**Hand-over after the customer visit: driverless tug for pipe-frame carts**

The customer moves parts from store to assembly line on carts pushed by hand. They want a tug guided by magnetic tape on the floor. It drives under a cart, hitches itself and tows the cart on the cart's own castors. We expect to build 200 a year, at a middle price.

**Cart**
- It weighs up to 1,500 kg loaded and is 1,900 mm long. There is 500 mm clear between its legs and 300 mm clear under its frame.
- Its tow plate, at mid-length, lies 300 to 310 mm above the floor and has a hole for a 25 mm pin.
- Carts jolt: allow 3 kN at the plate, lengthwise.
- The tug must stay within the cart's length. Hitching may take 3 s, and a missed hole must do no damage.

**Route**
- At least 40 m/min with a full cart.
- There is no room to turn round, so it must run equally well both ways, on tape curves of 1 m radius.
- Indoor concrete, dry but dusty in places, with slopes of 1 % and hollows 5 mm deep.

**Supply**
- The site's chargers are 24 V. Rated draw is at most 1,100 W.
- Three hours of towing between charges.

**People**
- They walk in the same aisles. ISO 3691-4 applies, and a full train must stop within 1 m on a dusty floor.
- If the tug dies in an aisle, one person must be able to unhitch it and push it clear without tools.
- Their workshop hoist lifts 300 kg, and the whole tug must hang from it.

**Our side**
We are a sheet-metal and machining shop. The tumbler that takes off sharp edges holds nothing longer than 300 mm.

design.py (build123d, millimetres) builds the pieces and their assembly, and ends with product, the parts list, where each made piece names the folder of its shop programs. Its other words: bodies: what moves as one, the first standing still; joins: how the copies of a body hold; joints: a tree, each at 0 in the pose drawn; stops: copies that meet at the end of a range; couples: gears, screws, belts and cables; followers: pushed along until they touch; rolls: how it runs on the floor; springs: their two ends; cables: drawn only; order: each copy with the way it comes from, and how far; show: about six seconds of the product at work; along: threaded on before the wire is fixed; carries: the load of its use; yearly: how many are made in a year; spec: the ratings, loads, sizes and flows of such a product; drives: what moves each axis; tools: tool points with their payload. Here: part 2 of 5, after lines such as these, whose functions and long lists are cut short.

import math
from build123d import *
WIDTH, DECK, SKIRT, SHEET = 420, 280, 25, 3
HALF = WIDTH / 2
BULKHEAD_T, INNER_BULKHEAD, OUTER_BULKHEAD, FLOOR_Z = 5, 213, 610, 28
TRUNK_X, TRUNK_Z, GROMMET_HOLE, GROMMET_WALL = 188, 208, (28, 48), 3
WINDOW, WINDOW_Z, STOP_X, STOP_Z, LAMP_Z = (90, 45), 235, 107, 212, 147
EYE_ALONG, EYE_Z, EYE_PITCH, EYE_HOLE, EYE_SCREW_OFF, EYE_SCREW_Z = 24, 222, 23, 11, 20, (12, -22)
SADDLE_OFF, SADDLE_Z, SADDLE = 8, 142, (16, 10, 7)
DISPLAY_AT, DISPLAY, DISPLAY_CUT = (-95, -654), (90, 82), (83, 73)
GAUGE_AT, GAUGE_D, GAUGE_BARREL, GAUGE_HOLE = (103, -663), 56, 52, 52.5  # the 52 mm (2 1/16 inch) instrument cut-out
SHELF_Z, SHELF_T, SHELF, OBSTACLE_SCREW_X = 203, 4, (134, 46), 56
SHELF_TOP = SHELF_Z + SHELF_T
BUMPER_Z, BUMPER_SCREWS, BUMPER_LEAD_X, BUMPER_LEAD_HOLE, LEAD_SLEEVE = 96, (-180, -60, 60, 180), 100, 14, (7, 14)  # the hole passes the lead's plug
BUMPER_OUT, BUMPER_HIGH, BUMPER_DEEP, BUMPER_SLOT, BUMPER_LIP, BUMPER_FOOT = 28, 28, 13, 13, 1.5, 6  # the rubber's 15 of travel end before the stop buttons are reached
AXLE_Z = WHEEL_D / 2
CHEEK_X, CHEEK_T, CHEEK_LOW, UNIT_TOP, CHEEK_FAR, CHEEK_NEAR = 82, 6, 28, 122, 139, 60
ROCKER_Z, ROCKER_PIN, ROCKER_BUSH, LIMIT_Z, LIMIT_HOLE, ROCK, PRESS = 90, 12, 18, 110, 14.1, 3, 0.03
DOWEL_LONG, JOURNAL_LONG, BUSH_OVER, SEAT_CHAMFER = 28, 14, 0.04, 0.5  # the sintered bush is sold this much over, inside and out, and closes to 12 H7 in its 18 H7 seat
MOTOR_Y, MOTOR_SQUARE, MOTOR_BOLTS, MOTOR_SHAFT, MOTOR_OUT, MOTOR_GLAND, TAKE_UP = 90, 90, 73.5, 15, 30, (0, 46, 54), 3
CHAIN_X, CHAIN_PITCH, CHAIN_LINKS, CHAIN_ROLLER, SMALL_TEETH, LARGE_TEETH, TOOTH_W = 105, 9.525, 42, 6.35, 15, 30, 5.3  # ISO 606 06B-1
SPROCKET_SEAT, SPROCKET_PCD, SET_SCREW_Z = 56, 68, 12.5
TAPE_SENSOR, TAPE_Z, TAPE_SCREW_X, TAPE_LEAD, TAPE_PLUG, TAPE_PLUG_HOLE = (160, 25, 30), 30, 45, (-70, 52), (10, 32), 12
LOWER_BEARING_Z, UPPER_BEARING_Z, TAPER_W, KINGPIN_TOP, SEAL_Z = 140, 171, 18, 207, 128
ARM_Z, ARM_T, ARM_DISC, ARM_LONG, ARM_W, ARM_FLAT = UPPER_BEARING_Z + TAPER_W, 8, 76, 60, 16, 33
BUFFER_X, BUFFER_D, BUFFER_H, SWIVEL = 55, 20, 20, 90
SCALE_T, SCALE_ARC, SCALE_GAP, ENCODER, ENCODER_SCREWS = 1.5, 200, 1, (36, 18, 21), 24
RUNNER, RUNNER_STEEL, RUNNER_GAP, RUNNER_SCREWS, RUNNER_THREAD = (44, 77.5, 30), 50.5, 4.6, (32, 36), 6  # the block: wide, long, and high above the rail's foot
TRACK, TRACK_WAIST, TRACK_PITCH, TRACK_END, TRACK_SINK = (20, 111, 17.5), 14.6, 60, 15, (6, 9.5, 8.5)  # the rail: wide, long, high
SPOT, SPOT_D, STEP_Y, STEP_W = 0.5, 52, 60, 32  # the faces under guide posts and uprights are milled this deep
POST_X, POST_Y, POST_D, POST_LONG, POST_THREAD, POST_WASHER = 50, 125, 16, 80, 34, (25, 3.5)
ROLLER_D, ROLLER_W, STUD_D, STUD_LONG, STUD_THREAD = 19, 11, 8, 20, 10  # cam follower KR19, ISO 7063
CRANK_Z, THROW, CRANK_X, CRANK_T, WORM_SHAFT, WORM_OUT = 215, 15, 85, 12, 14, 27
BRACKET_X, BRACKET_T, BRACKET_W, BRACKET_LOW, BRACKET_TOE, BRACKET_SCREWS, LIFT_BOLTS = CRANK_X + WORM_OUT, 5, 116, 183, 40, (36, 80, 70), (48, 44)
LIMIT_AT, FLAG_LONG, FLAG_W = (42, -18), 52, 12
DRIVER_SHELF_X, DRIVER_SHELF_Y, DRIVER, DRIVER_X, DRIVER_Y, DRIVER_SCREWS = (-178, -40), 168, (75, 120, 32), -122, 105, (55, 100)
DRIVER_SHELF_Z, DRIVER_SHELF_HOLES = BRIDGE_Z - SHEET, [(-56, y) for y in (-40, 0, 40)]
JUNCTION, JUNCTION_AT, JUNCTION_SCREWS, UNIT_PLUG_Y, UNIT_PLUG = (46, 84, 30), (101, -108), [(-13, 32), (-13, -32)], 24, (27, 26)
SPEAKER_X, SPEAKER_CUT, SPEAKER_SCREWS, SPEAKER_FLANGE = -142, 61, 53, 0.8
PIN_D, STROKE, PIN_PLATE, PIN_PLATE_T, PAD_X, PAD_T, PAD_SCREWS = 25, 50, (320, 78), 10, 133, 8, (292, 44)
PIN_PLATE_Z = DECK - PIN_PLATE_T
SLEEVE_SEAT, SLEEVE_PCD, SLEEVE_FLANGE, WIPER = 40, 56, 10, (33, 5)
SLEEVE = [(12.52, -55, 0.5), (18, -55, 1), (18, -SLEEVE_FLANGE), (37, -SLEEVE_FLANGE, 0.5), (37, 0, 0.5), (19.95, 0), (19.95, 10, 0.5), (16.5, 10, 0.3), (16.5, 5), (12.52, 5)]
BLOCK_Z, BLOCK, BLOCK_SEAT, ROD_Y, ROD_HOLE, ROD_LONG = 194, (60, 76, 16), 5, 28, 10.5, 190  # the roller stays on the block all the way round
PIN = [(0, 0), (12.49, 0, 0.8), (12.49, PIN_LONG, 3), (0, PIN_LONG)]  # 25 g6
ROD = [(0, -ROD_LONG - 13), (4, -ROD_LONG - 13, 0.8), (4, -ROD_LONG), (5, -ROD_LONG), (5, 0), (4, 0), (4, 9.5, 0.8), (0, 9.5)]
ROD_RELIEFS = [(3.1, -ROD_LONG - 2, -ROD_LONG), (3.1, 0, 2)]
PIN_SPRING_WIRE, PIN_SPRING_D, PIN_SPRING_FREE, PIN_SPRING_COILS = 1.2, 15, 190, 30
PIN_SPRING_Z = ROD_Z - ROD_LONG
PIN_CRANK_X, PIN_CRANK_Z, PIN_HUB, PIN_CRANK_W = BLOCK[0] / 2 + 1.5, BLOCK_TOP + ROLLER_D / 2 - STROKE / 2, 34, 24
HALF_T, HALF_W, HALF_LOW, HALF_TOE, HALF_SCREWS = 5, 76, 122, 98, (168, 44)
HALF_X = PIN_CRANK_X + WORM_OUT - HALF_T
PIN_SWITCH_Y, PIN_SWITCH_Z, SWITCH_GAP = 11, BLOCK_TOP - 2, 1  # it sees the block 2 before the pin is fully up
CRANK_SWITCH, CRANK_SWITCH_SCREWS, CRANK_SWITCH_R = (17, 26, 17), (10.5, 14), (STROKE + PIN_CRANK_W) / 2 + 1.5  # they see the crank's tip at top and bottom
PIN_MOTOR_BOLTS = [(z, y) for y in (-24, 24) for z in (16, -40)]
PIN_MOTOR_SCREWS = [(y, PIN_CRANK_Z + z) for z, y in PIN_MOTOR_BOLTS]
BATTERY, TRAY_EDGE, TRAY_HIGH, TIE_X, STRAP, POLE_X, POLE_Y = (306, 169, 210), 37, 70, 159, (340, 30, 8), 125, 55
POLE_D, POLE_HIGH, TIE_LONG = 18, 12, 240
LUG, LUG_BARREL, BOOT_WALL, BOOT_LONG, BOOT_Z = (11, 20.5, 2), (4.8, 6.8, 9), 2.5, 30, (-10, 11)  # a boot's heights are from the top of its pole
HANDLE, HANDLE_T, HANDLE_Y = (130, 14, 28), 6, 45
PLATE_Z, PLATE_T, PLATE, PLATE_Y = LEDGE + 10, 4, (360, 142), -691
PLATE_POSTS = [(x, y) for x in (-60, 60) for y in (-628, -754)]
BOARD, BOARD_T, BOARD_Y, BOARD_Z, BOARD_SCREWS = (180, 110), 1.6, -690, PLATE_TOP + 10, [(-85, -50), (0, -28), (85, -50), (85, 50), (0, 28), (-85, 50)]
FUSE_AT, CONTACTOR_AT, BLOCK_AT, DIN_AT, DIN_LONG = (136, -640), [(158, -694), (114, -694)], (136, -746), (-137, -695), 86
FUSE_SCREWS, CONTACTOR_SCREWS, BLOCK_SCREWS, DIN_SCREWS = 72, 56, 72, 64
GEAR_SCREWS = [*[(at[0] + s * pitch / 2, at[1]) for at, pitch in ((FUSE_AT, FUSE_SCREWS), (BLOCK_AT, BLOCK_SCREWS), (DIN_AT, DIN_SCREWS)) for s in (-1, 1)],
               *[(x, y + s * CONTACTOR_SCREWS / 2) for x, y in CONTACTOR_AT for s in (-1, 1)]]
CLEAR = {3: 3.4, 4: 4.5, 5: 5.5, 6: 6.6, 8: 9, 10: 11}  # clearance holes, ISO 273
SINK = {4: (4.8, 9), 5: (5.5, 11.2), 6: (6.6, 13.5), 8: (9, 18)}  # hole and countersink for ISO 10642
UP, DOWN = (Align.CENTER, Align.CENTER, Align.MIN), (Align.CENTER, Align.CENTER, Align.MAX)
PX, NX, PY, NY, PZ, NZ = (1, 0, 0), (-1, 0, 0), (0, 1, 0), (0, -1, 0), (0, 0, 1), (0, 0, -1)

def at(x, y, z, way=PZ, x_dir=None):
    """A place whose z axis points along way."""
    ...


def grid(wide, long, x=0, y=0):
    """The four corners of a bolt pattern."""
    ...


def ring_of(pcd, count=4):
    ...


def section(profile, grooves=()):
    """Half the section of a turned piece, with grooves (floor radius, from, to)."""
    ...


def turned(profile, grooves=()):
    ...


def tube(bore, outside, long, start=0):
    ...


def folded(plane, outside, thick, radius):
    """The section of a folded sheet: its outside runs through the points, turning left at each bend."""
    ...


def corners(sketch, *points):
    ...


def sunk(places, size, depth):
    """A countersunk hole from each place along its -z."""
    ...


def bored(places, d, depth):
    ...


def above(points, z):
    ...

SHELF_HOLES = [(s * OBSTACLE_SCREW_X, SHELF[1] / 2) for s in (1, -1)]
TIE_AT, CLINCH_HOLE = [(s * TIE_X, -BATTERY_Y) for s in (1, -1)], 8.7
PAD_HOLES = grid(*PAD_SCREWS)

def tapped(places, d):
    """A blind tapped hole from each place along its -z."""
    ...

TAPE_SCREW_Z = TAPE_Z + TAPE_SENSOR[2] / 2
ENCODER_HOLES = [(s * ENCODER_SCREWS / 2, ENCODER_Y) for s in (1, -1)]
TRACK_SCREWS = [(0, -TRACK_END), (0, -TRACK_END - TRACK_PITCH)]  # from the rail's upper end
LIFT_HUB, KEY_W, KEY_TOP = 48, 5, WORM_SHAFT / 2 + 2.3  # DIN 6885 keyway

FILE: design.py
def make_lift_crank():
    """The roller's stud lies toward +x; the flag passes the two end switches."""
    flag = 90 + math.degrees(math.atan2(-LIMIT_AT[1], -LIMIT_AT[0]))
    with BuildPart() as crank:
        with BuildSketch():
            Circle(LIFT_HUB / 2)
            with Locations(Rot(0, 0, flag)):
                RectangleRounded(FLAG_LONG, FLAG_W, 3, align=(Align.MIN, Align.CENTER))
            Circle(WORM_SHAFT / 2, mode=Mode.SUBTRACT)
            Rectangle(KEY_TOP, KEY_W, align=(Align.MAX, Align.CENTER), mode=Mode.SUBTRACT)
            with Locations((THROW, 0)):
                Circle(STUD_D / 2, mode=Mode.SUBTRACT)
        extrude(amount=CRANK_T)
        add(bored([at(-LIFT_HUB / 2, 0, CRANK_T / 2, NX)], 5, LIFT_HUB / 2 - KEY_TOP), mode=Mode.SUBTRACT)
    return crank.part


DRIVER_HOLES = [(DRIVER_X + k * DRIVER_SCREWS[0] / 2, s * (DRIVER_Y + k * DRIVER_SCREWS[1] / 2)) for s in (1, -1) for k in (1, -1)]
SPEAKER_HOLES = grid(SPEAKER_SCREWS, SPEAKER_SCREWS, SPEAKER_X)


def make_driver_shelf():
    with BuildPart() as shelf:
        with BuildSketch():
            with Locations((DRIVER_SHELF_X[0], 0)):
                RectangleRounded(DRIVER_SHELF_X[1] - DRIVER_SHELF_X[0], 2 * DRIVER_SHELF_Y, 6, align=(Align.MIN, Align.CENTER))
            with Locations(*[(DRIVER_SHELF_X[1], s * DRIVER_SHELF_Y) for s in (1, -1)]):
                RectangleRounded(72, 2 * (DRIVER_SHELF_Y - STEP_Y), 6, mode=Mode.SUBTRACT)  # clear of uprights and springs
            for points, d in ((DRIVER_SHELF_HOLES, CLEAR[6]), (DRIVER_HOLES, CLEAR[4]), (SPEAKER_HOLES, 3), ([(SPEAKER_X, 0)], SPEAKER_CUT)):
                with Locations(*points):
                    Circle(d / 2, mode=Mode.SUBTRACT)
        extrude(amount=SHEET)
    return shelf.part


# ================================================================ tow pin
SLEEVE_HOLES, HALF_HOLES, ROD_AT = ring_of(SLEEVE_PCD), grid(*HALF_SCREWS), [(0, ROD_Y), (0, -ROD_Y)]


def make_pin_plate():
    with BuildPart() as plate:
        with BuildSketch():
            RectangleRounded(*PIN_PLATE, 6)
            Circle(SLEEVE_SEAT / 2 + 0.1, mode=Mode.SUBTRACT)
        extrude(amount=PIN_PLATE_T)
        add(sunk(above(PAD_HOLES, PIN_PLATE_T), 8, PIN_PLATE_T) + sunk(above(SLEEVE_HOLES + HALF_HOLES, PIN_PLATE_T), 5, PIN_PLATE_T), mode=Mode.SUBTRACT)
    return plate.part


def make_pin_sleeve():
    half = section(SLEEVE)
    with BuildPart() as sleeve:
        revolve(half, Axis.Z)
        add(bored(above(SLEEVE_HOLES, 0), 5, SLEEVE_FLANGE) + bored(above(ROD_AT, 0), 8, SLEEVE_FLANGE), mode=Mode.SUBTRACT)
    return sleeve.part


def make_tow_pin():
    half = section(PIN)
    with BuildPart() as pin:
        revolve(half, Axis.Z)
        add(tapped([at(0, 0, 0, NZ)], 8), mode=Mode.SUBTRACT)
    return pin.part


def make_pin_block():
    with BuildPart() as block:
        Box(*BLOCK, align=UP)
        add(bored([at(0, 0, BLOCK[2])], PIN_D + 0.04, BLOCK_SEAT) + bored([at(0, 0, BLOCK[2])], CLEAR[8], BLOCK[2]), mode=Mode.SUBTRACT)
        add(bored(above(ROD_AT, BLOCK[2]), ROD_HOLE, BLOCK[2]), mode=Mode.SUBTRACT)
    return block.part


def make_spring_rod():
    return turned(ROD, ROD_RELIEFS)


def make_pin_spring():
    return tube(PIN_SPRING_D - 2 * PIN_SPRING_WIRE, PIN_SPRING_D, BLOCK_Z - PIN_SPRING_Z)


PIN_MOTOR_HOLES = [at(HALF_X, y, z, NX) for y, z in PIN_MOTOR_SCREWS]
PIN_SWITCH_HOLE = at(HALF_X + HALF_T, PIN_SWITCH_Y, PIN_SWITCH_Z, PX)
CRANK_SWITCHES = [at(HALF_X, 0, PIN_CRANK_Z + s * CRANK_SWITCH_R, NX, (0, -s, 0)) for s in (1, -1)]
CRANK_SWITCH_FIXING = [(s * CRANK_SWITCH_SCREWS[0] / 2, CRANK_SWITCH_SCREWS[1]) for s in (1, -1)]
CRANK_SWITCH_HOLES = [place * Pos(*point) for place in CRANK_SWITCHES for point in CRANK_SWITCH_FIXING]


def make_pin_frame_half():
    """One half carries the motor and the crank's two switches, the other the pin's switch."""
    side = folded(Plane.XZ, [(HALF_TOE, PIN_PLATE_Z), (HALF_X, PIN_PLATE_Z), (HALF_X, HALF_LOW)], HALF_T, HALF_T)
    with BuildPart() as half:
        extrude(side, HALF_W / 2, both=True)
        add(bored(above(HALF_HOLES[:2], PIN_PLATE_Z), 5, HALF_T) + bored([at(HALF_X, 0, PIN_CRANK_Z, NX)], WORM_SHAFT + 2, HALF_T), mode=Mode.SUBTRACT)
        add(sunk(PIN_MOTOR_HOLES, 5, HALF_T) + bored([PIN_SWITCH_HOLE], 8, HALF_T) + bored(CRANK_SWITCH_HOLES, 3, HALF_T), mode=Mode.SUBTRACT)
    return half.part


def make_pin_crank():
    with BuildPart() as crank:
        with BuildSketch() as outline:
            with Locations((STROKE / 4, 0)):
                SlotCenterToCenter(STROKE / 2, PIN_CRANK_W)
            Circle(PIN_HUB / 2)
            fillet(outline.vertices().filter_by_position(Axis.X, 1, PIN_HUB / 2), 6)
            Circle(WORM_SHAFT / 2, mode=Mode.SUBTRACT)
            Rectangle(KEY_TOP, KEY_W, align=(Align.MAX, Align.CENTER), mode=Mode.SUBTRACT)
            with Locations((STROKE / 2, 0)):
                Circle(STUD_D / 2, mode=Mode.SUBTRACT)
        extrude(amount=CRANK_T)
        add(bored([at(-PIN_HUB / 2, 0, CRANK_T / 2, NX)], 5, PIN_HUB / 2 - KEY_TOP), mode=Mode.SUBTRACT)
    return crank.part


# ================================================================ supply and electrics
def make_battery_strap():
    """Of laminate, so that it can't short the poles beside it."""
    with BuildPart() as strap:
        with BuildSketch():
            Rectangle(*STRAP[:2])
            with Locations((TIE_X, 0), (-TIE_X, 0)):
                Circle(CLEAR[6] / 2, mode=Mode.SUBTRACT)
        extrude(amount=STRAP[2])
    return strap.part


BOARD_HOLES = [(x, BOARD_Y + y) for x, y in BOARD_SCREWS]


def make_electrical_plate():
    with BuildPart() as plate:
        with BuildSketch():
            with Locations((0, PLATE_Y)):
                RectangleRounded(*PLATE, 8)
            for points, d in ((PLATE_POSTS, CLEAR[5]), (BOARD_HOLES, 3), (GEAR_SCREWS, 4)):
                with Locations(*points):
                    Circle(d / 2, mode=Mode.SUBTRACT)
        extrude(amount=PLATE_T)
    return plate.part


def make_control_board():
    with BuildPart() as board:
        with BuildSketch():
            Rectangle(*BOARD)
            with Locations(*BOARD_SCREWS):
                Circle(1.6, mode=Mode.SUBTRACT)
        extrude(amount=BOARD_T)
    return board.part


# ================================================================ standard parts
HEADS = {"ISO4762": {3: (5.5, 3, 2.5), 4: (7, 4, 3), 5: (8.5, 5, 4), 6: (10, 6, 5), 8: (13, 8, 6)},  # head diameter, head height, key
         "ISO7380": {3: (5.7, 1.65, 2), 4: (7.6, 2.2, 2.5), 5: (9.5, 2.75, 3), 6: (10.5, 3.3, 4)},
         "ISO10642": {4: (8.96, 2.48, 2.5), 5: (11.2, 3.1, 3), 6: (13.44, 3.72, 4), 8: (17.92, 4.96, 5)},
         "ISO4026": {4: (4, 0, 2), 5: (5, 0, 2.5)}}


def make_screw(name):
    kind, size = name.split()
    d, long = (int(v) for v in size[1:].split("x"))
    across, high, key = HEADS[kind][d]
    head = {"ISO4762": [(d / 2, 0), (across / 2, 0), (across / 2, high, high / 10), (0, high)],
            "ISO7380": [(d / 2, 0), (across / 2, 0), (across / 2, 0.15 * high), (0.42 * across, 0.45 * high), (0.22 * across, high), (0, high)],
            "ISO10642": [(d / 2, -high), (across / 2, 0), (0, 0)], "ISO4026": [(d / 2, 0), (0, 0)]}[kind]
    half = section([(0, -long), (d / 2, -long, 0.1 * d), *head])
    with BuildPart() as screw:
        revolve(half, Axis.Z)
        with BuildSketch(Plane.XY.offset(head[-1][1])):
            RegularPolygon(key / 2, 6, major_radius=False)
        extrude(amount=-0.55 * (high or d), mode=Mode.SUBTRACT)
    return screw.part


def make_hexagon_bolt(d, long, flats, high):
    shank = section([(0, -long), (d / 2, -long, 0.1 * d), (d / 2, 0), (0, 0)])
    with BuildPart() as bolt:
        revolve(shank, Axis.Z)
        with BuildSketch():
            RegularPolygon(flats / 2, 6, major_radius=False)
        extrude(amount=high)
    return bolt.part


def make_nut(d, flats, high, collar=0):
    with BuildPart() as nut:
        with BuildSketch():
            RegularPolygon(flats / 2, 6, major_radius=False)
        extrude(amount=high)
        if collar:
            Cylinder(0.45 * flats, high + collar, align=UP)
        Cylinder(d / 2, 100, mode=Mode.SUBTRACT)
    return nut.part


def make_standoff(d, flats, high, stud, depth):
    with BuildPart() as standoff:
        with BuildSketch():
            RegularPolygon(flats / 2, 6, major_radius=False)
        extrude(amount=high)
        Cylinder(d / 2, stud, align=DOWN)
        with Locations((0, 0, high)):
            Cylinder(d / 2, depth, align=DOWN, mode=Mode.SUBTRACT)
    return standoff.part


def make_clinch_nut():
    return turned([(3, -0.9), (CLINCH_HOLE / 2, -0.9), (CLINCH_HOLE / 2, 0), (5.5, 0), (5.5, 4), (3, 4)])


def make_dowel(d, long):
    return turned([(0, 0), (d / 2, 0, d / 10), (d / 2, long, d / 10), (0, long)])


def make_key(long, round_ends=True):
    with BuildPart() as key:
        with BuildSketch():
            (SlotOverall if round_ends else Rectangle)(long, KEY_W)
        extrude(amount=KEY_W)
    return key.part


def make_circlip(inside, outside, thick, gap):
    with BuildPart() as clip:
        with BuildSketch():
            Circle(outside / 2)
            Circle(inside / 2, mode=Mode.SUBTRACT)
            Rectangle(gap, outside, align=(Align.CENTER, Align.MAX), mode=Mode.SUBTRACT)
        extrude(amount=thick)
    return clip.part


def make_grommet(hole, bore, panel):
    return turned([(bore / 2, -2.2), (hole / 2, -2.2), (hole / 2 + 1.2, -0.5), (hole / 2 + 1.2, 0), (hole / 2, 0), (hole / 2, panel), (hole / 2 + 4, panel), (hole / 2 + 4, panel + 2.2, 1), (bore / 2, panel + 2.2)])


def make_oval_grommet():
    wide, high = GROMMET_HOLE
    with BuildPart() as grommet:
        for more, start, thick in ((0, -2.2, BULKHEAD_T + 2.2), (8, BULKHEAD_T, 2.2), (2.4, -2.2, 2.2)):  # waist, flange and lip
            with BuildSketch(Plane.XY.offset(start)):
                SlotOverall(high + more, wide + more, rotation=90)
            extrude(amount=thick)
        chamfer(grommet.edges().group_by(Axis.Z)[0], 1.2)
        with BuildSketch():
            SlotOverall(high - 2 * GROMMET_WALL, wide - 2 * GROMMET_WALL, rotation=90)
        extrude(amount=2 * BULKHEAD_T, both=True, mode=Mode.SUBTRACT)
    return grommet.part


def track_section(play=0):
    """The guide rail's section, standing on z = 0."""
    wide, waist, high = TRACK[0] / 2 + play, TRACK_WAIST / 2 + play, TRACK[2] + play
    with BuildSketch(Plane.XZ) as profile:
        with BuildLine():
            Polyline((0, 0), (wide - 0.5, 0), (wide, 0.5), (wide, 8), (waist, 10), (waist, 12), (wide, 14), (wide, high - 1), (wide - 1, high), (0, high), close=True)
        make_face()
        mirror(about=Plane.YZ)
    return profile.sketch


def make_guide_rail():
    profile, (hole, head, deep) = track_section(), TRACK_SINK
    with BuildPart() as rail:
        extrude(profile, TRACK[1], dir=NY)
        with Locations(*above(TRACK_SCREWS, TRACK[2])):
            CounterBoreHole(hole / 2, head / 2, deep)
    return rail.part


def make_guide_block():
    profile, (wide, long, high) = track_section(0.04), RUNNER
    with BuildPart() as block:
        with Locations((0, 0, RUNNER_GAP)):
            Box(wide, RUNNER_STEEL, high - RUNNER_GAP, align=UP)
        chamfer(block.edges().filter_by(Axis.Y).group_by(Axis.Z)[-1], 0.5)
        with Locations((0, 0, RUNNER_GAP)):
            Box(wide - 1, long, high - RUNNER_GAP - 1, align=UP)  # end caps and seals
        extrude(profile, long, both=True, mode=Mode.SUBTRACT)
        add(bored(above(grid(*RUNNER_SCREWS), high), 5, RUNNER_THREAD), mode=Mode.SUBTRACT)
    return block.part


def make_post_washer():
    (across, thick), (hole, mouth) = POST_WASHER, SINK[5]
    return turned([(hole / 2, 0), (across / 2, 0), (across / 2, thick, 1), (mouth / 2, thick), (hole / 2, thick - (mouth - hole) / 2)])


def make_taper_cup():
    return turned([(25, 0), (31, 0, 0.8), (31, 14), (29, 14)])


def make_taper_cone():
    return turned([(17.5, 0), (22, 0), (22, 1.5), (25.39, 1.5), (28.96, 14), (24, 14), (24, TAPER_W), (17.5, TAPER_W, 0.8)])


def make_shaft_seal():
    return turned([(22.5, 0), (31, 0, 0.5), (31, 8, 0.5), (29, 8), (29, 2), (25, 2), (25, 7), (22.5, 6)])


def make_slotted_nut(d, outside, high):
    with BuildPart() as nut:
        add(turned([(d / 2, 0), (outside / 2, 0, 0.5), (outside / 2, high, 2), (d / 2, high)]))
        with PolarLocations(outside / 2, 4):
            Box(4, 5, 3 * high, mode=Mode.SUBTRACT)
    return nut.part


def make_rocker_bush():
    """As sold; it is pressed in on a stepped mandrel."""
    bore, outside = (ROCKER_PIN + BUSH_OVER) / 2, (ROCKER_BUSH + BUSH_OVER) / 2
    return turned([(bore, -9), (outside, -9, 0.4), (outside, 0), (12, 0), (12, 3), (bore, 3, 0.4)])


def make_buffer_sleeve():
    return tube(8.2, BUFFER_D - 6, BUFFER_H)


def make_buffer_rubber():
    return tube(BUFFER_D - 6, BUFFER_D, BUFFER_H - 1, 0.5)


def make_follower_stud():
    """Cam follower: the stud goes down from z = 0, the roller stands above."""
    return turned([(0, -STUD_LONG), (STUD_D / 2, -STUD_LONG, 0.6), (STUD_D / 2, 0), (7, 0), (7, 0.5), (5, 0.5), (5, ROLLER_W + 0.5), (7, ROLLER_W + 0.5), (7, ROLLER_W + 1), (0, ROLLER_W + 1)])


def make_follower_roller():
    return turned([(5.03, 0.55), (ROLLER_D / 2, 0.55, 0.3), (ROLLER_D / 2, ROLLER_W + 0.45, 0.3), (5.03, ROLLER_W + 0.45)])


# ================================================================ chain drive, ISO 606 06B-1
def pitch_radius(teeth):
    return CHAIN_PITCH / 2 / math.sin(math.pi / teeth)


CHAIN_LEAN = math.asin((pitch_radius(SMALL_TEETH) - pitch_radius(LARGE_TEETH)) / MOTOR_Y)
CHAIN_RUN = MOTOR_Y * math.cos(CHAIN_LEAN) / CHAIN_PITCH  # in pitches
SMALL_PHASE = 90 - math.degrees(CHAIN_LEAN)
LARGE_PHASE = SMALL_PHASE - (math.ceil(CHAIN_RUN) - CHAIN_RUN) * 360 / LARGE_TEETH


def toothed(teeth):
    """A sprocket's outline; a gap points along +x."""
    p, seat = pitch_radius(teeth), 0.51 * CHAIN_ROLLER
    with BuildSketch(mode=Mode.PRIVATE) as gap:
        Circle(seat)
        Polygon((-1.5, -2.87), (4, -5.8), (4, 5.8), (-1.5, 2.87), align=None)
    with BuildSketch(Plane.XY.offset(-TOOTH_W / 2)) as outline:
        Circle(p + 2)
        with PolarLocations(p, teeth):
            add(gap.sketch, mode=Mode.SUBTRACT)
    return outline.sketch


def make_motor_sprocket():
    outline = toothed(SMALL_TEETH)
    with BuildPart() as sprocket:
        extrude(outline, TOOTH_W, dir=PZ)
        Cylinder(17, 25 - TOOTH_W / 2, align=UP)
        Cylinder(MOTOR_SHAFT / 2, 60, mode=Mode.SUBTRACT)
        Box(MOTOR_SHAFT / 2 + 2.3, KEY_W, 60, align=(Align.MIN, Align.CENTER, Align.CENTER), mode=Mode.SUBTRACT)
        add(bored([at(17, 0, SET_SCREW_Z, PX)], 5, 9), mode=Mode.SUBTRACT)
    return sprocket.part


def make_wheel_sprocket():
    outline = toothed(LARGE_TEETH)
    with BuildPart() as sprocket:
        extrude(outline, TOOTH_W, dir=PZ)
        add(bored([at(0, 0, 5)], SPROCKET_SEAT + 0.05, 10) + bored(above(ring_of(SPROCKET_PCD), 5), CLEAR[5], 10), mode=Mode.SUBTRACT)
    return sprocket.part


def chain_pins():
    """The pins step by one pitch, clockwise from the top of the small sprocket."""
    r1, r2, a = pitch_radius(SMALL_TEETH), pitch_radius(LARGE_TEETH), CHAIN_LEAN
    wrap, pins = LARGE_TEETH * (0.5 - a / math.pi), []
    for s in range(CHAIN_LINKS):
        if s < CHAIN_RUN:
            pins.append(Vector(r1 * math.sin(a), r1 * math.cos(a)) + Vector(math.cos(a), -math.sin(a)) * s * CHAIN_PITCH)
        elif s < CHAIN_RUN + wrap:
            pins.append(Vector(MOTOR_Y, 0) + Vector(0, r2).rotate(Axis.Z, -math.degrees(a) - (s - CHAIN_RUN) * 360 / LARGE_TEETH))
        elif s < 2 * CHAIN_RUN + wrap:
            pins.append(Vector(MOTOR_Y + r2 * math.sin(a), -r2 * math.cos(a)) - Vector(math.cos(a), math.sin(a)) * (s - CHAIN_RUN - wrap) * CHAIN_PITCH)
        else:
            pins.append(Vector(0, -r1).rotate(Axis.Z, math.degrees(a) - (s - 2 * CHAIN_RUN - wrap) * 360 / SMALL_TEETH))
    return pins


def make_chain():
    pins = chain_pins()
    links = [Location((p + q) / 2, (0, 0, math.degrees(math.atan2(q.Y - p.Y, q.X - p.X)))) for p, q in zip(pins, pins[1:] + pins[:1])]
    with BuildPart() as chain:
        for places, start, thick in ((links[::2], 2.86, 1.4), (links[1::2], 4.32, 1.05)):  # inner and outer plates
            with BuildSketch(Plane.XY.offset(start), Plane.XY.offset(-start - thick)):
                with Locations(*places):
                    SlotCenterToCenter(CHAIN_PITCH, 8.26)
            extrude(amount=thick)
        with Locations(*pins):
            Cylinder(CHAIN_ROLLER / 2, 5.72)
            Cylinder(1.64, 13.5)
    return chain.part


# ================================================================ motors
GEARHEAD, MOTOR_BODY, BRAKE, MOTOR_KEY_Z, WORM_KEY_Z = 55, (80, 58), (70, 32), 15, WORM_OUT - CRANK_T / 2
BRAKE_END, LEVER, LEVER_PIVOT, LEVER_STOP_R, LEVER_STOP_D, RELEASED = GEARHEAD + MOTOR_BODY[1] + BRAKE[1], (12, 42, 4), 8, 24, 5, 90
LEVER_STOPS = [((LEVER[0] + LEVER_STOP_D) / 2, LEVER_STOP_R), (-LEVER_STOP_R, -(LEVER[0] + LEVER_STOP_D) / 2)]
LEVER_SWITCH, LEVER_SWITCH_AT, PLUNGER_R = (10, 20, 6.4), (17, 11), 16


def make_gearmotor():
    """Flange on z = 0, the shaft toward +z; x is along the unit, y is up."""
    with BuildPart() as motor:
        with BuildSketch():
            RectangleRounded(MOTOR_SQUARE, MOTOR_SQUARE, 6)
        extrude(amount=-GEARHEAD)
        with Locations((0, 0, -GEARHEAD)):
            Cylinder(MOTOR_BODY[0] / 2, MOTOR_BODY[1], align=DOWN)
            Cylinder(BRAKE[0] / 2, MOTOR_BODY[1] + BRAKE[1], align=DOWN)
        chamfer(motor.edges().group_by(Axis.Z)[0], 3)
        add(bored([at(MOTOR_Y - MOTOR_GLAND[1], MOTOR_GLAND[2] - AXLE_Z, MOTOR_GLAND[0] - CHEEK_X, PX)], 16, 20))  # cable outlet
        add(bored(above(LEVER_STOPS, -BRAKE_END), LEVER_STOP_D, LEVER[2]))
        add(bored(above(grid(MOTOR_BOLTS, MOTOR_BOLTS), 0), 6, 14) + bored([at(0, 0, 0)], MOTOR_SHAFT + 0.06, 40), mode=Mode.SUBTRACT)
        add(bored([at(0, 0, -BRAKE_END, NZ)], LEVER_PIVOT + 0.1, 10), mode=Mode.SUBTRACT)
    return motor.part


def make_brake_lever():
    """On the brake's end, in reach through the arch: a quarter turn opens the brake without power, and it latches there."""
    wide, long, thick = LEVER
    with BuildPart() as lever:
        with BuildSketch():
            Circle(LEVER_PIVOT + 2)
            RectangleRounded(wide, long, 3, align=(Align.CENTER, Align.MIN))
        extrude(amount=-thick)
        Cylinder(LEVER_PIVOT / 2, 9.9, align=UP)
        with Locations((0, long - wide / 2)):
            Cylinder(wide / 2 - 1, 4 * thick, align=DOWN)  # finger grip
    return lever.part


def make_lever_switch():
    """On the brake's end. Only a lever that is right home holds its plunger in and its contact closed."""
    with BuildPart() as switch:
        with Locations(LEVER_SWITCH_AT):
            Box(*LEVER_SWITCH, align=DOWN)
        add(bored([at(LEVER[0] / 2, PLUNGER_R, -LEVER[2] / 2, NX)], 3, LEVER_SWITCH[0]))
    return switch.part


def make_keyed_shaft(d, out, key_z, key_long):
    half = section([(0, -39.9), (d / 2, -39.9), (d / 2, out, 0.5), (0, out)])
    with BuildPart() as shaft:
        revolve(half, Axis.Z)
        with BuildSketch(Plane((d / 2 - 3, 0, key_z), x_dir=PZ, z_dir=PX)):
            SlotOverall(key_long, KEY_W)
        extrude(amount=4, mode=Mode.SUBTRACT)
    return shaft.part


LIFT_BOX, WORM_OFFSET, LIFT_CAN = (64, 80, 46), 23, (52, 100)

def make_lift_motor():
    with BuildPart() as motor:
        with BuildSketch():
            with Locations((0, 10)):
                RectangleRounded(*LIFT_BOX[:2], 6)
        extrude(amount=-LIFT_BOX[2])
        add(bored([at(-LIFT_BOX[0] / 2 - LIFT_CAN[1], WORM_OFFSET, -LIFT_CAN[0] / 2 - 1, NX)], LIFT_CAN[0], LIFT_CAN[1] + 6))
        add(bored(above(grid(*LIFT_BOLTS), 0), 5, 10) + bored([at(0, 0, 0)], WORM_SHAFT + 0.06, 40), mode=Mode.SUBTRACT)
    return motor.part


PIN_BOX, PIN_BOX_END, PIN_CAN = (88, 62, 46), 26, (50, 80)


def make_pin_motor():
    """Face on z = 0, the shaft toward +z, the motor's can toward -x."""
    with BuildPart() as motor:
        with BuildSketch():
            with Locations((PIN_BOX_END - PIN_BOX[0] / 2, 0)):
                RectangleRounded(*PIN_BOX[:2], 5)
        extrude(amount=-PIN_BOX[2])
        add(bored([at(PIN_BOX_END - PIN_BOX[0] - PIN_CAN[1], 0, -PIN_CAN[0] / 2 - 1, NX)], PIN_CAN[0], PIN_CAN[1] + 6))
        add(bored(above(PIN_MOTOR_BOLTS, 0), 5, 9) + bored([at(0, 0, 0)], WORM_SHAFT + 0.06, 40), mode=Mode.SUBTRACT)
    return motor.part


def make_worm_shaft():
    return make_keyed_shaft(WORM_SHAFT, WORM_OUT, WORM_KEY_Z, CRANK_T + KEY_W)


# ================================================================ sensors, controls and switchgear
def housing(size, r=3, holes=(), d=4.5, depth=None):
    """A bought unit's case standing on z = 0, with fixing holes from its underside."""
    with BuildPart() as case:
        with BuildSketch():
            RectangleRounded(size[0], size[1], r)
        extrude(amount=size[2])
        if holes:
            add(bored([at(x, y, 0, NZ) for x, y in holes], d, depth or size[2]), mode=Mode.SUBTRACT)
    return case.part


TAPE_SOCKET = (TAPE_LEAD[0], TAPE_LEAD[1] - TAPE_SCREW_Z)


def make_tape_sensor():
    with BuildPart() as sensor:
        add(housing((TAPE_SENSOR[0], TAPE_SENSOR[2], TAPE_SENSOR[1]), 3, [(TAPE_SCREW_X, 0), (-TAPE_SCREW_X, 0)], 4, 9))
        add(bored([at(*TAPE_SOCKET, 0)], 8, 10))  # M8 socket, IEC 61076-2-104
    return sensor.part


def make_tape_sensor_plug():
    d, long = TAPE_PLUG
    return turned([(4, 3), (d / 2, 3), (d / 2, long - 8), (3, long), (0, long), (0, 10), (4, 10)])


PROXIMITY_LONG = 40


def make_proximity_switch():
    return turned([(0, 0), (4, 0, 0.5), (4, PROXIMITY_LONG - 5), (3, PROXIMITY_LONG - 5), (3, PROXIMITY_LONG), (0, PROXIMITY_LONG)])


def make_crank_switch():
    """Its sensing face lies on y = 0."""
    with BuildPart() as switch:
        Box(*CRANK_SWITCH, align=(Align.CENTER, Align.MIN, Align.MIN))
        add(bored(above(CRANK_SWITCH_FIXING, CRANK_SWITCH[2]), CLEAR[3], CRANK_SWITCH[2]), mode=Mode.SUBTRACT)
    return switch.part


def make_swivel_scale():
    """Lies round the stop arm's disc, opposite the arm."""
    with BuildPart() as scale:
        with BuildSketch(Plane.XZ.rotated((0, 0, 90 - SCALE_ARC / 2))):
            with Locations((ARM_DISC / 2 + 0.02, 0)):
                Rectangle(SCALE_T - 0.02, ARM_T, align=(Align.MIN, Align.MIN))
        revolve(axis=Axis.Z, revolution_arc=SCALE_ARC)
    return scale.part


def make_swivel_encoder():
    return housing(ENCODER, 2, [(x, 0) for x, _ in ENCODER_HOLES], CLEAR[3])


UNIT_SOCKET = (JUNCTION[0] / 2, UNIT_PLUG_Y, -JUNCTION[2] / 2)


def make_junction_box():
    """Hangs under z = 0; the module's leads are plugged into it, and its keyed M23 socket faces +x."""
    with BuildPart() as box:
        with BuildSketch():
            RectangleRounded(*JUNCTION[:2], 4)
        extrude(amount=-JUNCTION[2])
        add(bored([at(*UNIT_SOCKET, NX)], 23, 10))
        add(bored(above(JUNCTION_SCREWS, 0), 4, 8), mode=Mode.SUBTRACT)
    return box.part


def make_unit_plug():
    """An elbow with a coupling ring; the cable leaves toward -x."""
    high, reach = UNIT_PLUG
    with BuildPart() as elbow:
        add(turned([(11.5, 1), (13.5, 1), (13.5, 15, 1), (10.5, 15), (10.5, high + 10, 3), (0, high + 10), (0, 10), (11.5, 10)]))
        add(bored([at(0, 0, high, PX)], 16, reach))
    return elbow.part


def make_cable_saddle():
    with BuildPart() as saddle:
        add(housing(SADDLE, 2, [(0, 0)], 3, 6))
        with Locations(*[(s * 5, 0, SADDLE[2] - 3) for s in (1, -1)]):
            Box(3, SADDLE[1], 2, mode=Mode.SUBTRACT)  # for the tie
    return saddle.part


def make_obstacle_sensor():
    """Stands on its shelf; the dark window reaches through the face."""
    with BuildPart() as sensor:
        Box(100, SHELF[1] - 2, 55, align=(Align.CENTER, Align.MIN, Align.MIN))
        Box(SHELF[0] - 8, SHELF[1] - 2, 4, align=(Align.CENTER, Align.MIN, Align.MIN))
        add(bored(above(SHELF_HOLES, 4), CLEAR[4], 4), mode=Mode.SUBTRACT)
        with BuildSketch(Plane.XZ):
            with Locations((0, WINDOW_Z - SHELF_TOP)):
                RectangleRounded(WINDOW[0] - 1, WINDOW[1] - 1, 2)
        extrude(amount=SHEET)
    return sensor.part


def make_corner_sensor(side):
    with BuildPart() as sensor:
        with Locations((EYE_SCREW_OFF / 2 - 2, side * sum(EYE_SCREW_Z) / 4, 0)):
            Box(EYE_SCREW_OFF + 14, 48, 18, align=DOWN)
        with Locations((0, EYE_PITCH / 2), (0, -EYE_PITCH / 2)):
            Cylinder(EYE_HOLE / 2 - 0.25, SHEET + 1, align=UP)
        add(bored([at(EYE_SCREW_OFF, side * z, 0) for z in EYE_SCREW_Z], 3, 8), mode=Mode.SUBTRACT)
    return sensor.part


def make_lamp():
    with BuildPart() as lamp:
        with BuildSketch(Plane.XZ):
            with BuildLine():
                Polyline((0, 24), (0, -36), (11, -36), (11, 0), (24, 0), (24, 8))
                RadiusArc((24, 8), (0, 24), -26)
            make_face()
        revolve(axis=Axis.Z)
    return lamp.part


def make_safety_edge():
    """Its barbed foot snaps into the rail from the front, once the lead is through."""
    neck, barb = BUMPER_SLOT / 2, BUMPER_DEEP - BUMPER_LIP
    with BuildPart() as edge:
        with BuildSketch(Plane.YZ) as profile:
            with BuildLine():
                Polyline((BUMPER_FOOT, 1.5 - neck), (barb, -0.8 - neck), (barb, -neck), (BUMPER_DEEP, -neck), (BUMPER_DEEP, -BUMPER_HIGH / 2), (BUMPER_OUT, -BUMPER_HIGH / 2), (BUMPER_OUT, 0), (BUMPER_FOOT, 0), close=True)
            make_face()
            fillet(corners(profile, (BUMPER_OUT, -BUMPER_HIGH / 2)), 7)
            mirror(about=Plane.XZ)
        extrude(amount=HALF, both=True)
        fillet([e for e in edge.edges() if abs(e.center().X) > HALF - 0.1 and e.center().Y > BUMPER_DEEP + 1], 6)
        add(bored([at(-BUMPER_LEAD_X, BUMPER_FOOT, 0, PY)], *LEAD_SLEEVE))  # a moulded sleeve takes the lead through rail and lip
    return edge.part


SCREEN = (70, 53)


def make_display():
    with BuildPart() as display:
        add(housing((*DISPLAY, 6), 4))
        chamfer(display.edges().group_by(Axis.Z)[-1], 1.5)
        with BuildSketch():
            RectangleRounded(DISPLAY_CUT[0] - 1, DISPLAY_CUT[1] - 1, 2)
        extrude(amount=-26)
        with Locations((0, 0, 6)):
            Box(*SCREEN, 1.5, align=DOWN, mode=Mode.SUBTRACT)
    return display.part


def make_display_screen():
    return housing((*SCREEN, 1), 0.2)


def make_display_clamp():
    with BuildPart() as clamp:
        with BuildSketch():
            RectangleRounded(DISPLAY_CUT[0] + 12, DISPLAY_CUT[1] + 3, 3)
            RectangleRounded(DISPLAY_CUT[0] - 1, DISPLAY_CUT[1] - 1, 2, mode=Mode.SUBTRACT)
        extrude(amount=-8)
    return clamp.part


def make_gauge():
    return turned([(0, -38), (GAUGE_BARREL / 2, -38), (GAUGE_BARREL / 2, 0), (GAUGE_D / 2, 0), (GAUGE_D / 2, 5, 1.5), (23, 5), (22, 3), (0, 3)])


def make_main_switch():
    with BuildPart() as switch:
        add(turned([(0, -18), (11, -18), (11, 0), (24, 0), (24, 3, 1), (0, 3)]))
        with BuildSketch():
            SlotOverall(44, 10)
        extrude(amount=11)
    return switch.part


def make_main_switch_contacts():
    return housing((50, 50, 36), 4, [(0, 0)], 22, 6)


def make_charge_socket():
    return turned([(0, -36), (15, -36), (15, 0), (21, 0), (21, 5, 1.5), (0, 5)])


def make_antenna():
    return turned([(0, -14), (6, -14), (6, 0), (24, 0), (24, 11, 5), (0, 11)])


def make_driver():
    return housing(DRIVER, 3, [(k * DRIVER_SCREWS[0] / 2, j * DRIVER_SCREWS[1] / 2) for k in (1, -1) for j in (1, -1)], 4, 8)


def make_battery():
    with BuildPart() as battery:
        add(housing(BATTERY, 8))
        chamfer(battery.edges().group_by(Axis.Z)[0], SHEET)
        with Locations(*[(s * POLE_X, POLE_Y, BATTERY[2]) for s in (1, -1)]):
            Cylinder(POLE_D / 2, POLE_HIGH, align=UP)
        with BuildSketch(*[Plane.XZ.offset(s * HANDLE_Y) for s in (1, -1)]):  # carrying handles
            with Locations((0, BATTERY[2])):
                RectangleRounded(HANDLE[0], 2 * HANDLE[2], 14)
                RectangleRounded(HANDLE[0] - 2 * HANDLE_T, 2 * (HANDLE[2] - HANDLE_T), 14 - HANDLE_T, mode=Mode.SUBTRACT)
        extrude(amount=HANDLE[1] / 2, both=True)
        add(bored([at(s * POLE_X, POLE_Y, BATTERY[2] + POLE_HIGH) for s in (1, -1)], 6, 10), mode=Mode.SUBTRACT)
    return battery.part


POLE_FUSE, POLE_FUSE_X = (32, 22, 20), 11


def make_pole_fuse():
    """Its tongue is screwed onto a battery's pole; the fuse hangs beside it in an insulating case."""
    with BuildPart() as fuse:
        add(housing((36, 18, LUG[2]), 3, [(0, 0)], CLEAR[6]))
        with Locations((POLE_FUSE_X, 0, 0)):
            Box(*POLE_FUSE, align=(Align.MIN, Align.CENTER, Align.CENTER))
    return fuse.part


def make_fuse_cover():
    """Clips onto the fuse's case, over tongue, screw and pole."""
    _, wide, high = POLE_FUSE
    with BuildPart() as cover:
        with Locations((0, 0, -high / 2)):
            Box(44, wide + 4, high + 2, align=UP)
        fillet(cover.edges().group_by(Axis.Z)[-1], 1.5)
        with Locations((2, 0, 0)):
            Box(44, wide, high, mode=Mode.SUBTRACT)
    return cover.part


def make_pole_lug():
    """Its palm lies on z = 0; the lead leaves along +x."""
    (wide, reach, thick), (bore, barrel, crimp) = LUG, LUG_BARREL
    mouth = at(reach, 0, barrel / 2, PX)
    with BuildPart() as lug:
        with BuildSketch():
            with Locations((crimp / 2, 0)):
                SlotCenterToCenter(crimp, wide)
            Circle(3.2, mode=Mode.SUBTRACT)
        extrude(amount=thick)
        add(bored([mouth * Pos(0, 0.1)], barrel, reach - wide / 2 - 1))
        add(bored([mouth], bore, crimp), mode=Mode.SUBTRACT)
    return lug.part


def make_pole_boot():
    """Grips the pole, and hoods its screw and lug."""
    (low, top), room = BOOT_Z, LUG[0] + 0.5
    with BuildPart() as boot:
        with BuildSketch(Plane.XY.offset(low)):
            Circle(POLE_D / 2 + BOOT_WALL)
            Rectangle(BOOT_LONG, room + 2 * BOOT_WALL, align=(Align.MIN, Align.CENTER))
        extrude(amount=top - low)
        fillet(boot.edges().group_by(Axis.Z)[-1], 2)
        with BuildSketch(Plane.XY.offset(low)):
            Circle(POLE_D / 2 - 0.1)
            Rectangle(BOOT_LONG - BOOT_WALL, room, align=(Align.MIN, Align.CENTER))
            Rectangle(BOOT_LONG, LUG_BARREL[1], align=(Align.MIN, Align.CENTER))  # for the lead
        extrude(amount=top - low - BOOT_WALL, mode=Mode.SUBTRACT)
    return boot.part


def make_footed(size, pitch):
    """Switchgear on a flat foot with two screw holes along x, and two terminal studs on top."""
    with BuildPart() as unit:
        add(housing(size))
        add(housing((pitch + 10, min(size[1], 22), 3), 3, [(pitch / 2, 0), (-pitch / 2, 0)]))
        with Locations(*[(s * size[0] / 4, 0, size[2]) for s in (1, -1)]):
            Cylinder(4, 6, align=UP)
    return unit.part


def make_din_rail():  # EN 60715, 35 x 7.5
    with BuildPart() as rail:
        with BuildSketch(Plane.YZ):
            with BuildLine():
                Polyline((0, 0), (13.5, 0), (13.5, 6.5), (17.5, 6.5), (17.5, 7.5), (12.5, 7.5), (12.5, 1), (0, 1), close=True)
            make_face()
            mirror(about=Plane.YZ)
        extrude(amount=DIN_LONG / 2, both=True)
        add(bored([at(s * DIN_SCREWS / 2, 0, 1) for s in (1, -1)], 5.2, 1), mode=Mode.SUBTRACT)
    return rail.part


def make_din_unit(wide, high):
    """A case whose foot clips over the rail's two edges."""
    with BuildPart() as unit:
        with BuildSketch(Plane.YZ):
            with BuildLine():
                Polyline((0, 7.5), (17.5, 7.5), (17.5, 6.5), (16.8, 6.5), (18, 4), (45, 4), (45, high - 20), (24, high - 20), (24, high), (0, high), close=True)
            make_face()
            mirror(about=Plane.YZ)
        extrude(amount=wide / 2, both=True)
    return unit.part


# ================================================================ catalogue units
SWIVEL_CASTOR_PLATE_D = 75  # wheel diameter
SWIVEL_CASTOR_PLATE_W = 25  # tread width
SWIVEL_CASTOR_PLATE_H = 100  # total height, floor to plate top
SWIVEL_CASTOR_PLATE_PL = 77  # plate length
SWIVEL_CASTOR_PLATE_PW = 67  # plate width
SWIVEL_CASTOR_PLATE_PT = 2.5  # plate thickness
SWIVEL_CASTOR_PLATE_HX = 61.5  # bolt holes apart, along the plate's length
SWIVEL_CASTOR_PLATE_HY = 51.5  # bolt holes apart, along its width
SWIVEL_CASTOR_PLATE_HOLE = 8.2  # bolt hole
SWIVEL_CASTOR_PLATE_OFF = 30  # axle behind the swivel axis
SWIVEL_CASTOR_PLATE_HUB = 32  # hub length, between the fork's legs
SWIVEL_CASTOR_PLATE_AXLE = 8  # axle bolt
SWIVEL_CASTOR_PLATE_T = 2.5  # fork sheet thickness
SWIVEL_CASTOR_PLATE_RACE = 50  # diameter of the swivel bearing
SWIVEL_CASTOR_PLATE_RH = 9  # height of the swivel bearing


def make_swivel_castor_plate_plate():
    with BuildPart() as plate:
        with Locations((0, 0, -SWIVEL_CASTOR_PLATE_PT / 2)):
            Box(SWIVEL_CASTOR_PLATE_PL, SWIVEL_CASTOR_PLATE_PW, SWIVEL_CASTOR_PLATE_PT)
        fillet(plate.edges().filter_by(Axis.Z), 2.5 * SWIVEL_CASTOR_PLATE_PT)
        with GridLocations(SWIVEL_CASTOR_PLATE_HX, SWIVEL_CASTOR_PLATE_HY, 2, 2):
            Hole(SWIVEL_CASTOR_PLATE_HOLE / 2)
        with Locations((0, 0, -SWIVEL_CASTOR_PLATE_PT)):  # upper ball race
            Cone(0.36 * SWIVEL_CASTOR_PLATE_RACE, 0.46 * SWIVEL_CASTOR_PLATE_RACE, 0.45 * SWIVEL_CASTOR_PLATE_RH, rotation=(180, 0, 0), align=(Align.CENTER, Align.CENTER, Align.MIN))
        floor = SWIVEL_CASTOR_PLATE_PT + SWIVEL_CASTOR_PLATE_RH + SWIVEL_CASTOR_PLATE_T
        with Locations((0, 0, -floor / 2 - 0.2)):  # king pin, riveted under the fork
            Cylinder(SWIVEL_CASTOR_PLATE_AXLE / 2 + 1, floor + 0.4 - SWIVEL_CASTOR_PLATE_PT)
        with Locations((0, 0, -floor - 0.2)):
            Cone(0.8 * SWIVEL_CASTOR_PLATE_AXLE + 1, 0.6 * SWIVEL_CASTOR_PLATE_AXLE, 0.3 * SWIVEL_CASTOR_PLATE_AXLE, rotation=(180, 0, 0), align=(Align.CENTER, Align.CENTER, Align.MIN))
        Cylinder(0.8 * SWIVEL_CASTOR_PLATE_AXLE, SWIVEL_CASTOR_PLATE_PT, mode=Mode.SUBTRACT)  # the pin's head lies sunk in the plate
    return plate.part


def make_swivel_castor_plate_fork():
    top, axle = -SWIVEL_CASTOR_PLATE_PT - SWIVEL_CASTOR_PLATE_RH, SWIVEL_CASTOR_PLATE_D / 2 - SWIVEL_CASTOR_PLATE_H
    with BuildPart() as fork:
        with BuildSketch(Plane.YZ):  # bent sheet: a crown and two legs
            with Locations((0, top - SWIVEL_CASTOR_PLATE_H)):
                RectangleRounded(SWIVEL_CASTOR_PLATE_HUB + 2 * SWIVEL_CASTOR_PLATE_T, 2 * SWIVEL_CASTOR_PLATE_H, 2.5 * SWIVEL_CASTOR_PLATE_T)
                RectangleRounded(SWIVEL_CASTOR_PLATE_HUB, 2 * SWIVEL_CASTOR_PLATE_H - 2 * SWIVEL_CASTOR_PLATE_T, 1.5 * SWIVEL_CASTOR_PLATE_T, mode=Mode.SUBTRACT)
        extrude(amount=2 * SWIVEL_CASTOR_PLATE_D, both=True)
        with BuildSketch(Plane.XZ):  # outline from the side
            with Locations((-SWIVEL_CASTOR_PLATE_OFF, axle)):
                Circle(1.3 * SWIVEL_CASTOR_PLATE_AXLE)
            with Locations((0, top - SWIVEL_CASTOR_PLATE_RH / 2)):
                Rectangle(SWIVEL_CASTOR_PLATE_RACE, SWIVEL_CASTOR_PLATE_RH)
            make_hull()
        extrude(amount=SWIVEL_CASTOR_PLATE_D, both=True, mode=Mode.INTERSECT)
        with Locations((0, 0, top)):  # lower ball race
            Cone(SWIVEL_CASTOR_PLATE_RACE / 2, 0.46 * SWIVEL_CASTOR_PLATE_RACE, 0.5 * SWIVEL_CASTOR_PLATE_RH, align=(Align.CENTER, Align.CENTER, Align.MIN))
        with Locations((0, 0, top)):
            Cylinder(SWIVEL_CASTOR_PLATE_AXLE / 2 + 1.1, 3 * SWIVEL_CASTOR_PLATE_RH, mode=Mode.SUBTRACT)
        with Locations(Location((-SWIVEL_CASTOR_PLATE_OFF, 0, axle), (90, 0, 0))):
            Cylinder(SWIVEL_CASTOR_PLATE_AXLE / 2, SWIVEL_CASTOR_PLATE_HUB + 2 * SWIVEL_CASTOR_PLATE_T + 1.6 * SWIVEL_CASTOR_PLATE_AXLE)
        for side in (-1, 1):  # bolt head and nut
            with BuildSketch(Plane((-SWIVEL_CASTOR_PLATE_OFF, side * (SWIVEL_CASTOR_PLATE_HUB / 2 + SWIVEL_CASTOR_PLATE_T), axle), (1, 0, 0), (0, side, 0))):
                RegularPolygon(0.8 * SWIVEL_CASTOR_PLATE_AXLE, 6, major_radius=False)
            extrude(amount=0.65 * SWIVEL_CASTOR_PLATE_AXLE)
    return fork.part


def make_swivel_castor_plate_wheel():
    with BuildPart() as wheel:
        with Locations(Location((-SWIVEL_CASTOR_PLATE_OFF, 0, SWIVEL_CASTOR_PLATE_D / 2 - SWIVEL_CASTOR_PLATE_H), (90, 0, 0))):
            Cylinder(SWIVEL_CASTOR_PLATE_D / 2, SWIVEL_CASTOR_PLATE_W)
        fillet(wheel.edges().filter_by(GeomType.CIRCLE), 0.16 * SWIVEL_CASTOR_PLATE_W)
        for side in (-1, 1):
            with Locations(Location((-SWIVEL_CASTOR_PLATE_OFF, side * SWIVEL_CASTOR_PLATE_W / 2, SWIVEL_CASTOR_PLATE_D / 2 - SWIVEL_CASTOR_PLATE_H), (90, 0, 0))):
                Cylinder(0.38 * SWIVEL_CASTOR_PLATE_D, 0.06 * SWIVEL_CASTOR_PLATE_W, mode=Mode.SUBTRACT)  # the rim lies in from the tread
                Cylinder(0.33 * SWIVEL_CASTOR_PLATE_D, 0.6 * SWIVEL_CASTOR_PLATE_W, mode=Mode.SUBTRACT)
        with Locations(Location((-SWIVEL_CASTOR_PLATE_OFF, 0, SWIVEL_CASTOR_PLATE_D / 2 - SWIVEL_CASTOR_PLATE_H), (90, 0, 0))):
            Cylinder(0.9 * SWIVEL_CASTOR_PLATE_AXLE + 2, SWIVEL_CASTOR_PLATE_HUB - 0.4)
            Cylinder(SWIVEL_CASTOR_PLATE_AXLE / 2 + 0.1, 2 * SWIVEL_CASTOR_PLATE_HUB, mode=Mode.SUBTRACT)
    return wheel.part


EMERGENCY_STOP_D = 22  # threaded body in the hole
EMERGENCY_STOP_COLLAR = 29.5  # collar diameter
EMERGENCY_STOP_COLLAR_H = 6  # collar height
EMERGENCY_STOP_HEAD = 40  # mushroom head diameter
EMERGENCY_STOP_HEAD_H = 16  # head height
EMERGENCY_STOP_RISE = 28  # head's top above the panel, without a key
EMERGENCY_STOP_TRAVEL = 5  # travel to the latch
EMERGENCY_STOP_KEY_D = 0  # lock barrel in the head, 0 for twist release
EMERGENCY_STOP_PANEL = 2  # panel thickness that it is drawn for
EMERGENCY_STOP_MAX_PANEL = 5  # thickest panel
EMERGENCY_STOP_NUT = 29  # fixing ring diameter
EMERGENCY_STOP_NUT_H = 6  # fixing ring height
EMERGENCY_STOP_DEEP = 47  # depth behind the panel's front, without solder tabs
EMERGENCY_STOP_BLOCK_W = 10  # width of one contact block
EMERGENCY_STOP_BLOCK_L = 38  # length of the contact blocks
EMERGENCY_STOP_BLOCKS = 2  # contact blocks side by side
EMERGENCY_STOP_SCREW = 5.5  # head of a terminal screw, turned from behind (0: solder tabs)
EMERGENCY_STOP_TERM_W = 0  # solder tab's width (0: screw terminals)
EMERGENCY_STOP_TERM_T = 0  # solder tab's thickness
EMERGENCY_STOP_TERM_L = 0  # solder tab's length


def make_emergency_stop_body():
    with BuildPart() as body:
        Cylinder(EMERGENCY_STOP_COLLAR / 2, EMERGENCY_STOP_COLLAR_H, align=(Align.CENTER, Align.CENTER, Align.MIN))
        fillet(body.edges().group_by(Axis.Z)[-1], 1.2)
        Cylinder(EMERGENCY_STOP_D / 2, EMERGENCY_STOP_MAX_PANEL + EMERGENCY_STOP_NUT_H + 2, rotation=(180, 0, 0), align=(Align.CENTER, Align.CENTER, Align.MIN))
        with Locations((0, 0, EMERGENCY_STOP_COLLAR_H)):
            Cylinder(0.41 * EMERGENCY_STOP_D + 0.15, 2 * EMERGENCY_STOP_TRAVEL + 2, mode=Mode.SUBTRACT)  # the head's stem slides here
    return body.part


def make_emergency_stop_head():
    with BuildPart() as head:
        with Locations((0, 0, EMERGENCY_STOP_RISE - EMERGENCY_STOP_HEAD_H / 2)):
            Cylinder(EMERGENCY_STOP_HEAD / 2, EMERGENCY_STOP_HEAD_H)
        fillet(head.edges().group_by(Axis.Z)[-1], 0.5 * EMERGENCY_STOP_HEAD_H)
        fillet(head.edges().group_by(Axis.Z)[0], 1.5)
        with Locations((0, 0, EMERGENCY_STOP_COLLAR_H - 0.8)):
            Cylinder(0.41 * EMERGENCY_STOP_D, EMERGENCY_STOP_RISE - EMERGENCY_STOP_COLLAR_H - 2, align=(Align.CENTER, Align.CENTER, Align.MIN))
        if EMERGENCY_STOP_KEY_D:
            with Locations((0, 0, EMERGENCY_STOP_RISE - 1)):
                Cylinder(EMERGENCY_STOP_KEY_D / 2, 5, align=(Align.CENTER, Align.CENTER, Align.MIN))
            with Locations((0, 0, EMERGENCY_STOP_RISE + 4)):
                Box(2, 0.55 * EMERGENCY_STOP_KEY_D, 6, mode=Mode.SUBTRACT)  # keyway
        else:
            with BuildSketch(Plane.XY.offset(EMERGENCY_STOP_RISE)):  # arrows that show the way to turn
                for a in (0, 120, 240):
                    SlotArc(CenterArc((0, 0), 0.19 * EMERGENCY_STOP_HEAD, a, 60), 0.035 * EMERGENCY_STOP_HEAD)
                    with Locations(Location((0.19 * EMERGENCY_STOP_HEAD * math.cos(math.radians(a)), 0.19 * EMERGENCY_STOP_HEAD * math.sin(math.radians(a)), 0), (0, 0, a + 30))):
                        RegularPolygon(0.07 * EMERGENCY_STOP_HEAD, 3)
            extrude(amount=-0.7, mode=Mode.SUBTRACT)
    return head.part


def make_emergency_stop_nut():
    with BuildPart() as nut:
        with Locations((0, 0, -EMERGENCY_STOP_PANEL - EMERGENCY_STOP_NUT_H / 2)):
            Cylinder(EMERGENCY_STOP_NUT / 2, EMERGENCY_STOP_NUT_H)
            with PolarLocations(EMERGENCY_STOP_NUT / 2, 12):
                Cylinder(0.05 * EMERGENCY_STOP_NUT, EMERGENCY_STOP_NUT_H, mode=Mode.SUBTRACT)
            Cylinder(EMERGENCY_STOP_D / 2, EMERGENCY_STOP_NUT_H, mode=Mode.SUBTRACT)
    return nut.part


def make_emergency_stop_contacts():
    top = -EMERGENCY_STOP_MAX_PANEL - EMERGENCY_STOP_NUT_H - 2
    with BuildPart() as contacts:
        with Locations((0, 0, top - 3)):
            Box(EMERGENCY_STOP_COLLAR, EMERGENCY_STOP_COLLAR, 6)  # coupling on the body's end
        fillet(contacts.edges().filter_by(Axis.Z), 2)
        with Locations((0, 0, (top - 6 - EMERGENCY_STOP_DEEP) / 2)):
            with GridLocations(EMERGENCY_STOP_BLOCK_W, 0, EMERGENCY_STOP_BLOCKS, 1):
                Box(EMERGENCY_STOP_BLOCK_W - 0.3, EMERGENCY_STOP_BLOCK_L, EMERGENCY_STOP_DEEP + top - 6)
        if EMERGENCY_STOP_SCREW:
            with GridLocations(EMERGENCY_STOP_BLOCK_W, EMERGENCY_STOP_BLOCK_L, EMERGENCY_STOP_BLOCKS, 2):
                with Locations((0, 0, 8 - EMERGENCY_STOP_DEEP)):
                    Box(4.5, 12, 4.5, mode=Mode.SUBTRACT)  # the wire goes in at the block's end
            with GridLocations(EMERGENCY_STOP_BLOCK_W, EMERGENCY_STOP_BLOCK_L - 10, EMERGENCY_STOP_BLOCKS, 2):
                with Locations((0, 0, -EMERGENCY_STOP_DEEP)):
                    Cylinder(EMERGENCY_STOP_SCREW / 2 + 0.5, 6, mode=Mode.SUBTRACT)
                with Locations((0, 0, 2.2 - EMERGENCY_STOP_DEEP)):
                    Cylinder(EMERGENCY_STOP_SCREW / 2, 2.4)  # terminal screw, sunk
                with Locations((0, 0, 1 - EMERGENCY_STOP_DEEP)):
                    Box(EMERGENCY_STOP_SCREW, 1, 1.6, mode=Mode.SUBTRACT)
        else:
            with Locations((0, 0, -EMERGENCY_STOP_DEEP - EMERGENCY_STOP_TERM_L / 2)):
                with GridLocations(EMERGENCY_STOP_BLOCK_W, EMERGENCY_STOP_BLOCK_L - 1.6 * EMERGENCY_STOP_TERM_W, EMERGENCY_STOP_BLOCKS, 2):
                    Box(EMERGENCY_STOP_TERM_W, EMERGENCY_STOP_TERM_T, EMERGENCY_STOP_TERM_L)
    return contacts.part


INDUSTRIAL_PUSH_BUTTON_BEZEL = 29.5  # bezel diameter
INDUSTRIAL_PUSH_BUTTON_BEZEL_H = 11  # bezel height
INDUSTRIAL_PUSH_BUTTON_THREAD = 22  # barrel thread, major diameter
INDUSTRIAL_PUSH_BUTTON_BUTTON = 22.5  # button diameter
INDUSTRIAL_PUSH_BUTTON_RAISE = 0  # button's top above the bezel
INDUSTRIAL_PUSH_BUTTON_TRAVEL = 4  # button travel
INDUSTRIAL_PUSH_BUTTON_PANEL = 2  # panel thickness for which the nut is drawn
INDUSTRIAL_PUSH_BUTTON_BLOCKS = [-10]  # x of each contact block's middle
INDUSTRIAL_PUSH_BUTTON_BLOCK_L = 40  # contact block length, along y
INDUSTRIAL_PUSH_BUTTON_DEPTH = 52  # depth behind the panel's front


def make_industrial_push_button_barrel():
    with BuildPart() as barrel:
        with Locations((0, 0, INDUSTRIAL_PUSH_BUTTON_BEZEL_H / 2)):
            Cylinder(INDUSTRIAL_PUSH_BUTTON_BEZEL / 2, INDUSTRIAL_PUSH_BUTTON_BEZEL_H)
        chamfer(barrel.edges().sort_by(Axis.Z)[-1], 2.2)
        with Locations((0, 0, -9)):
            Cylinder(INDUSTRIAL_PUSH_BUTTON_THREAD / 2, 18)
        with Locations((0, 0, 1)):
            Cylinder(INDUSTRIAL_PUSH_BUTTON_BUTTON / 2 + 0.15, 20, align=(Align.CENTER, Align.CENTER, Align.MIN), mode=Mode.SUBTRACT)
        with Locations((0, INDUSTRIAL_PUSH_BUTTON_THREAD / 2, -0.8)):
            Box(3, 2.4, 1.6)  # key for the notch in the panel
    return barrel.part


def make_industrial_push_button_button():
    with BuildPart() as button:
        with Locations((0, 0, 1.2 + INDUSTRIAL_PUSH_BUTTON_TRAVEL)):
            Cylinder(INDUSTRIAL_PUSH_BUTTON_BUTTON / 2, INDUSTRIAL_PUSH_BUTTON_BEZEL_H + INDUSTRIAL_PUSH_BUTTON_RAISE - 1.2 - INDUSTRIAL_PUSH_BUTTON_TRAVEL, align=(Align.CENTER, Align.CENTER, Align.MIN))
        fillet(button.edges().sort_by(Axis.Z)[-1], 0.8)
    return button.part
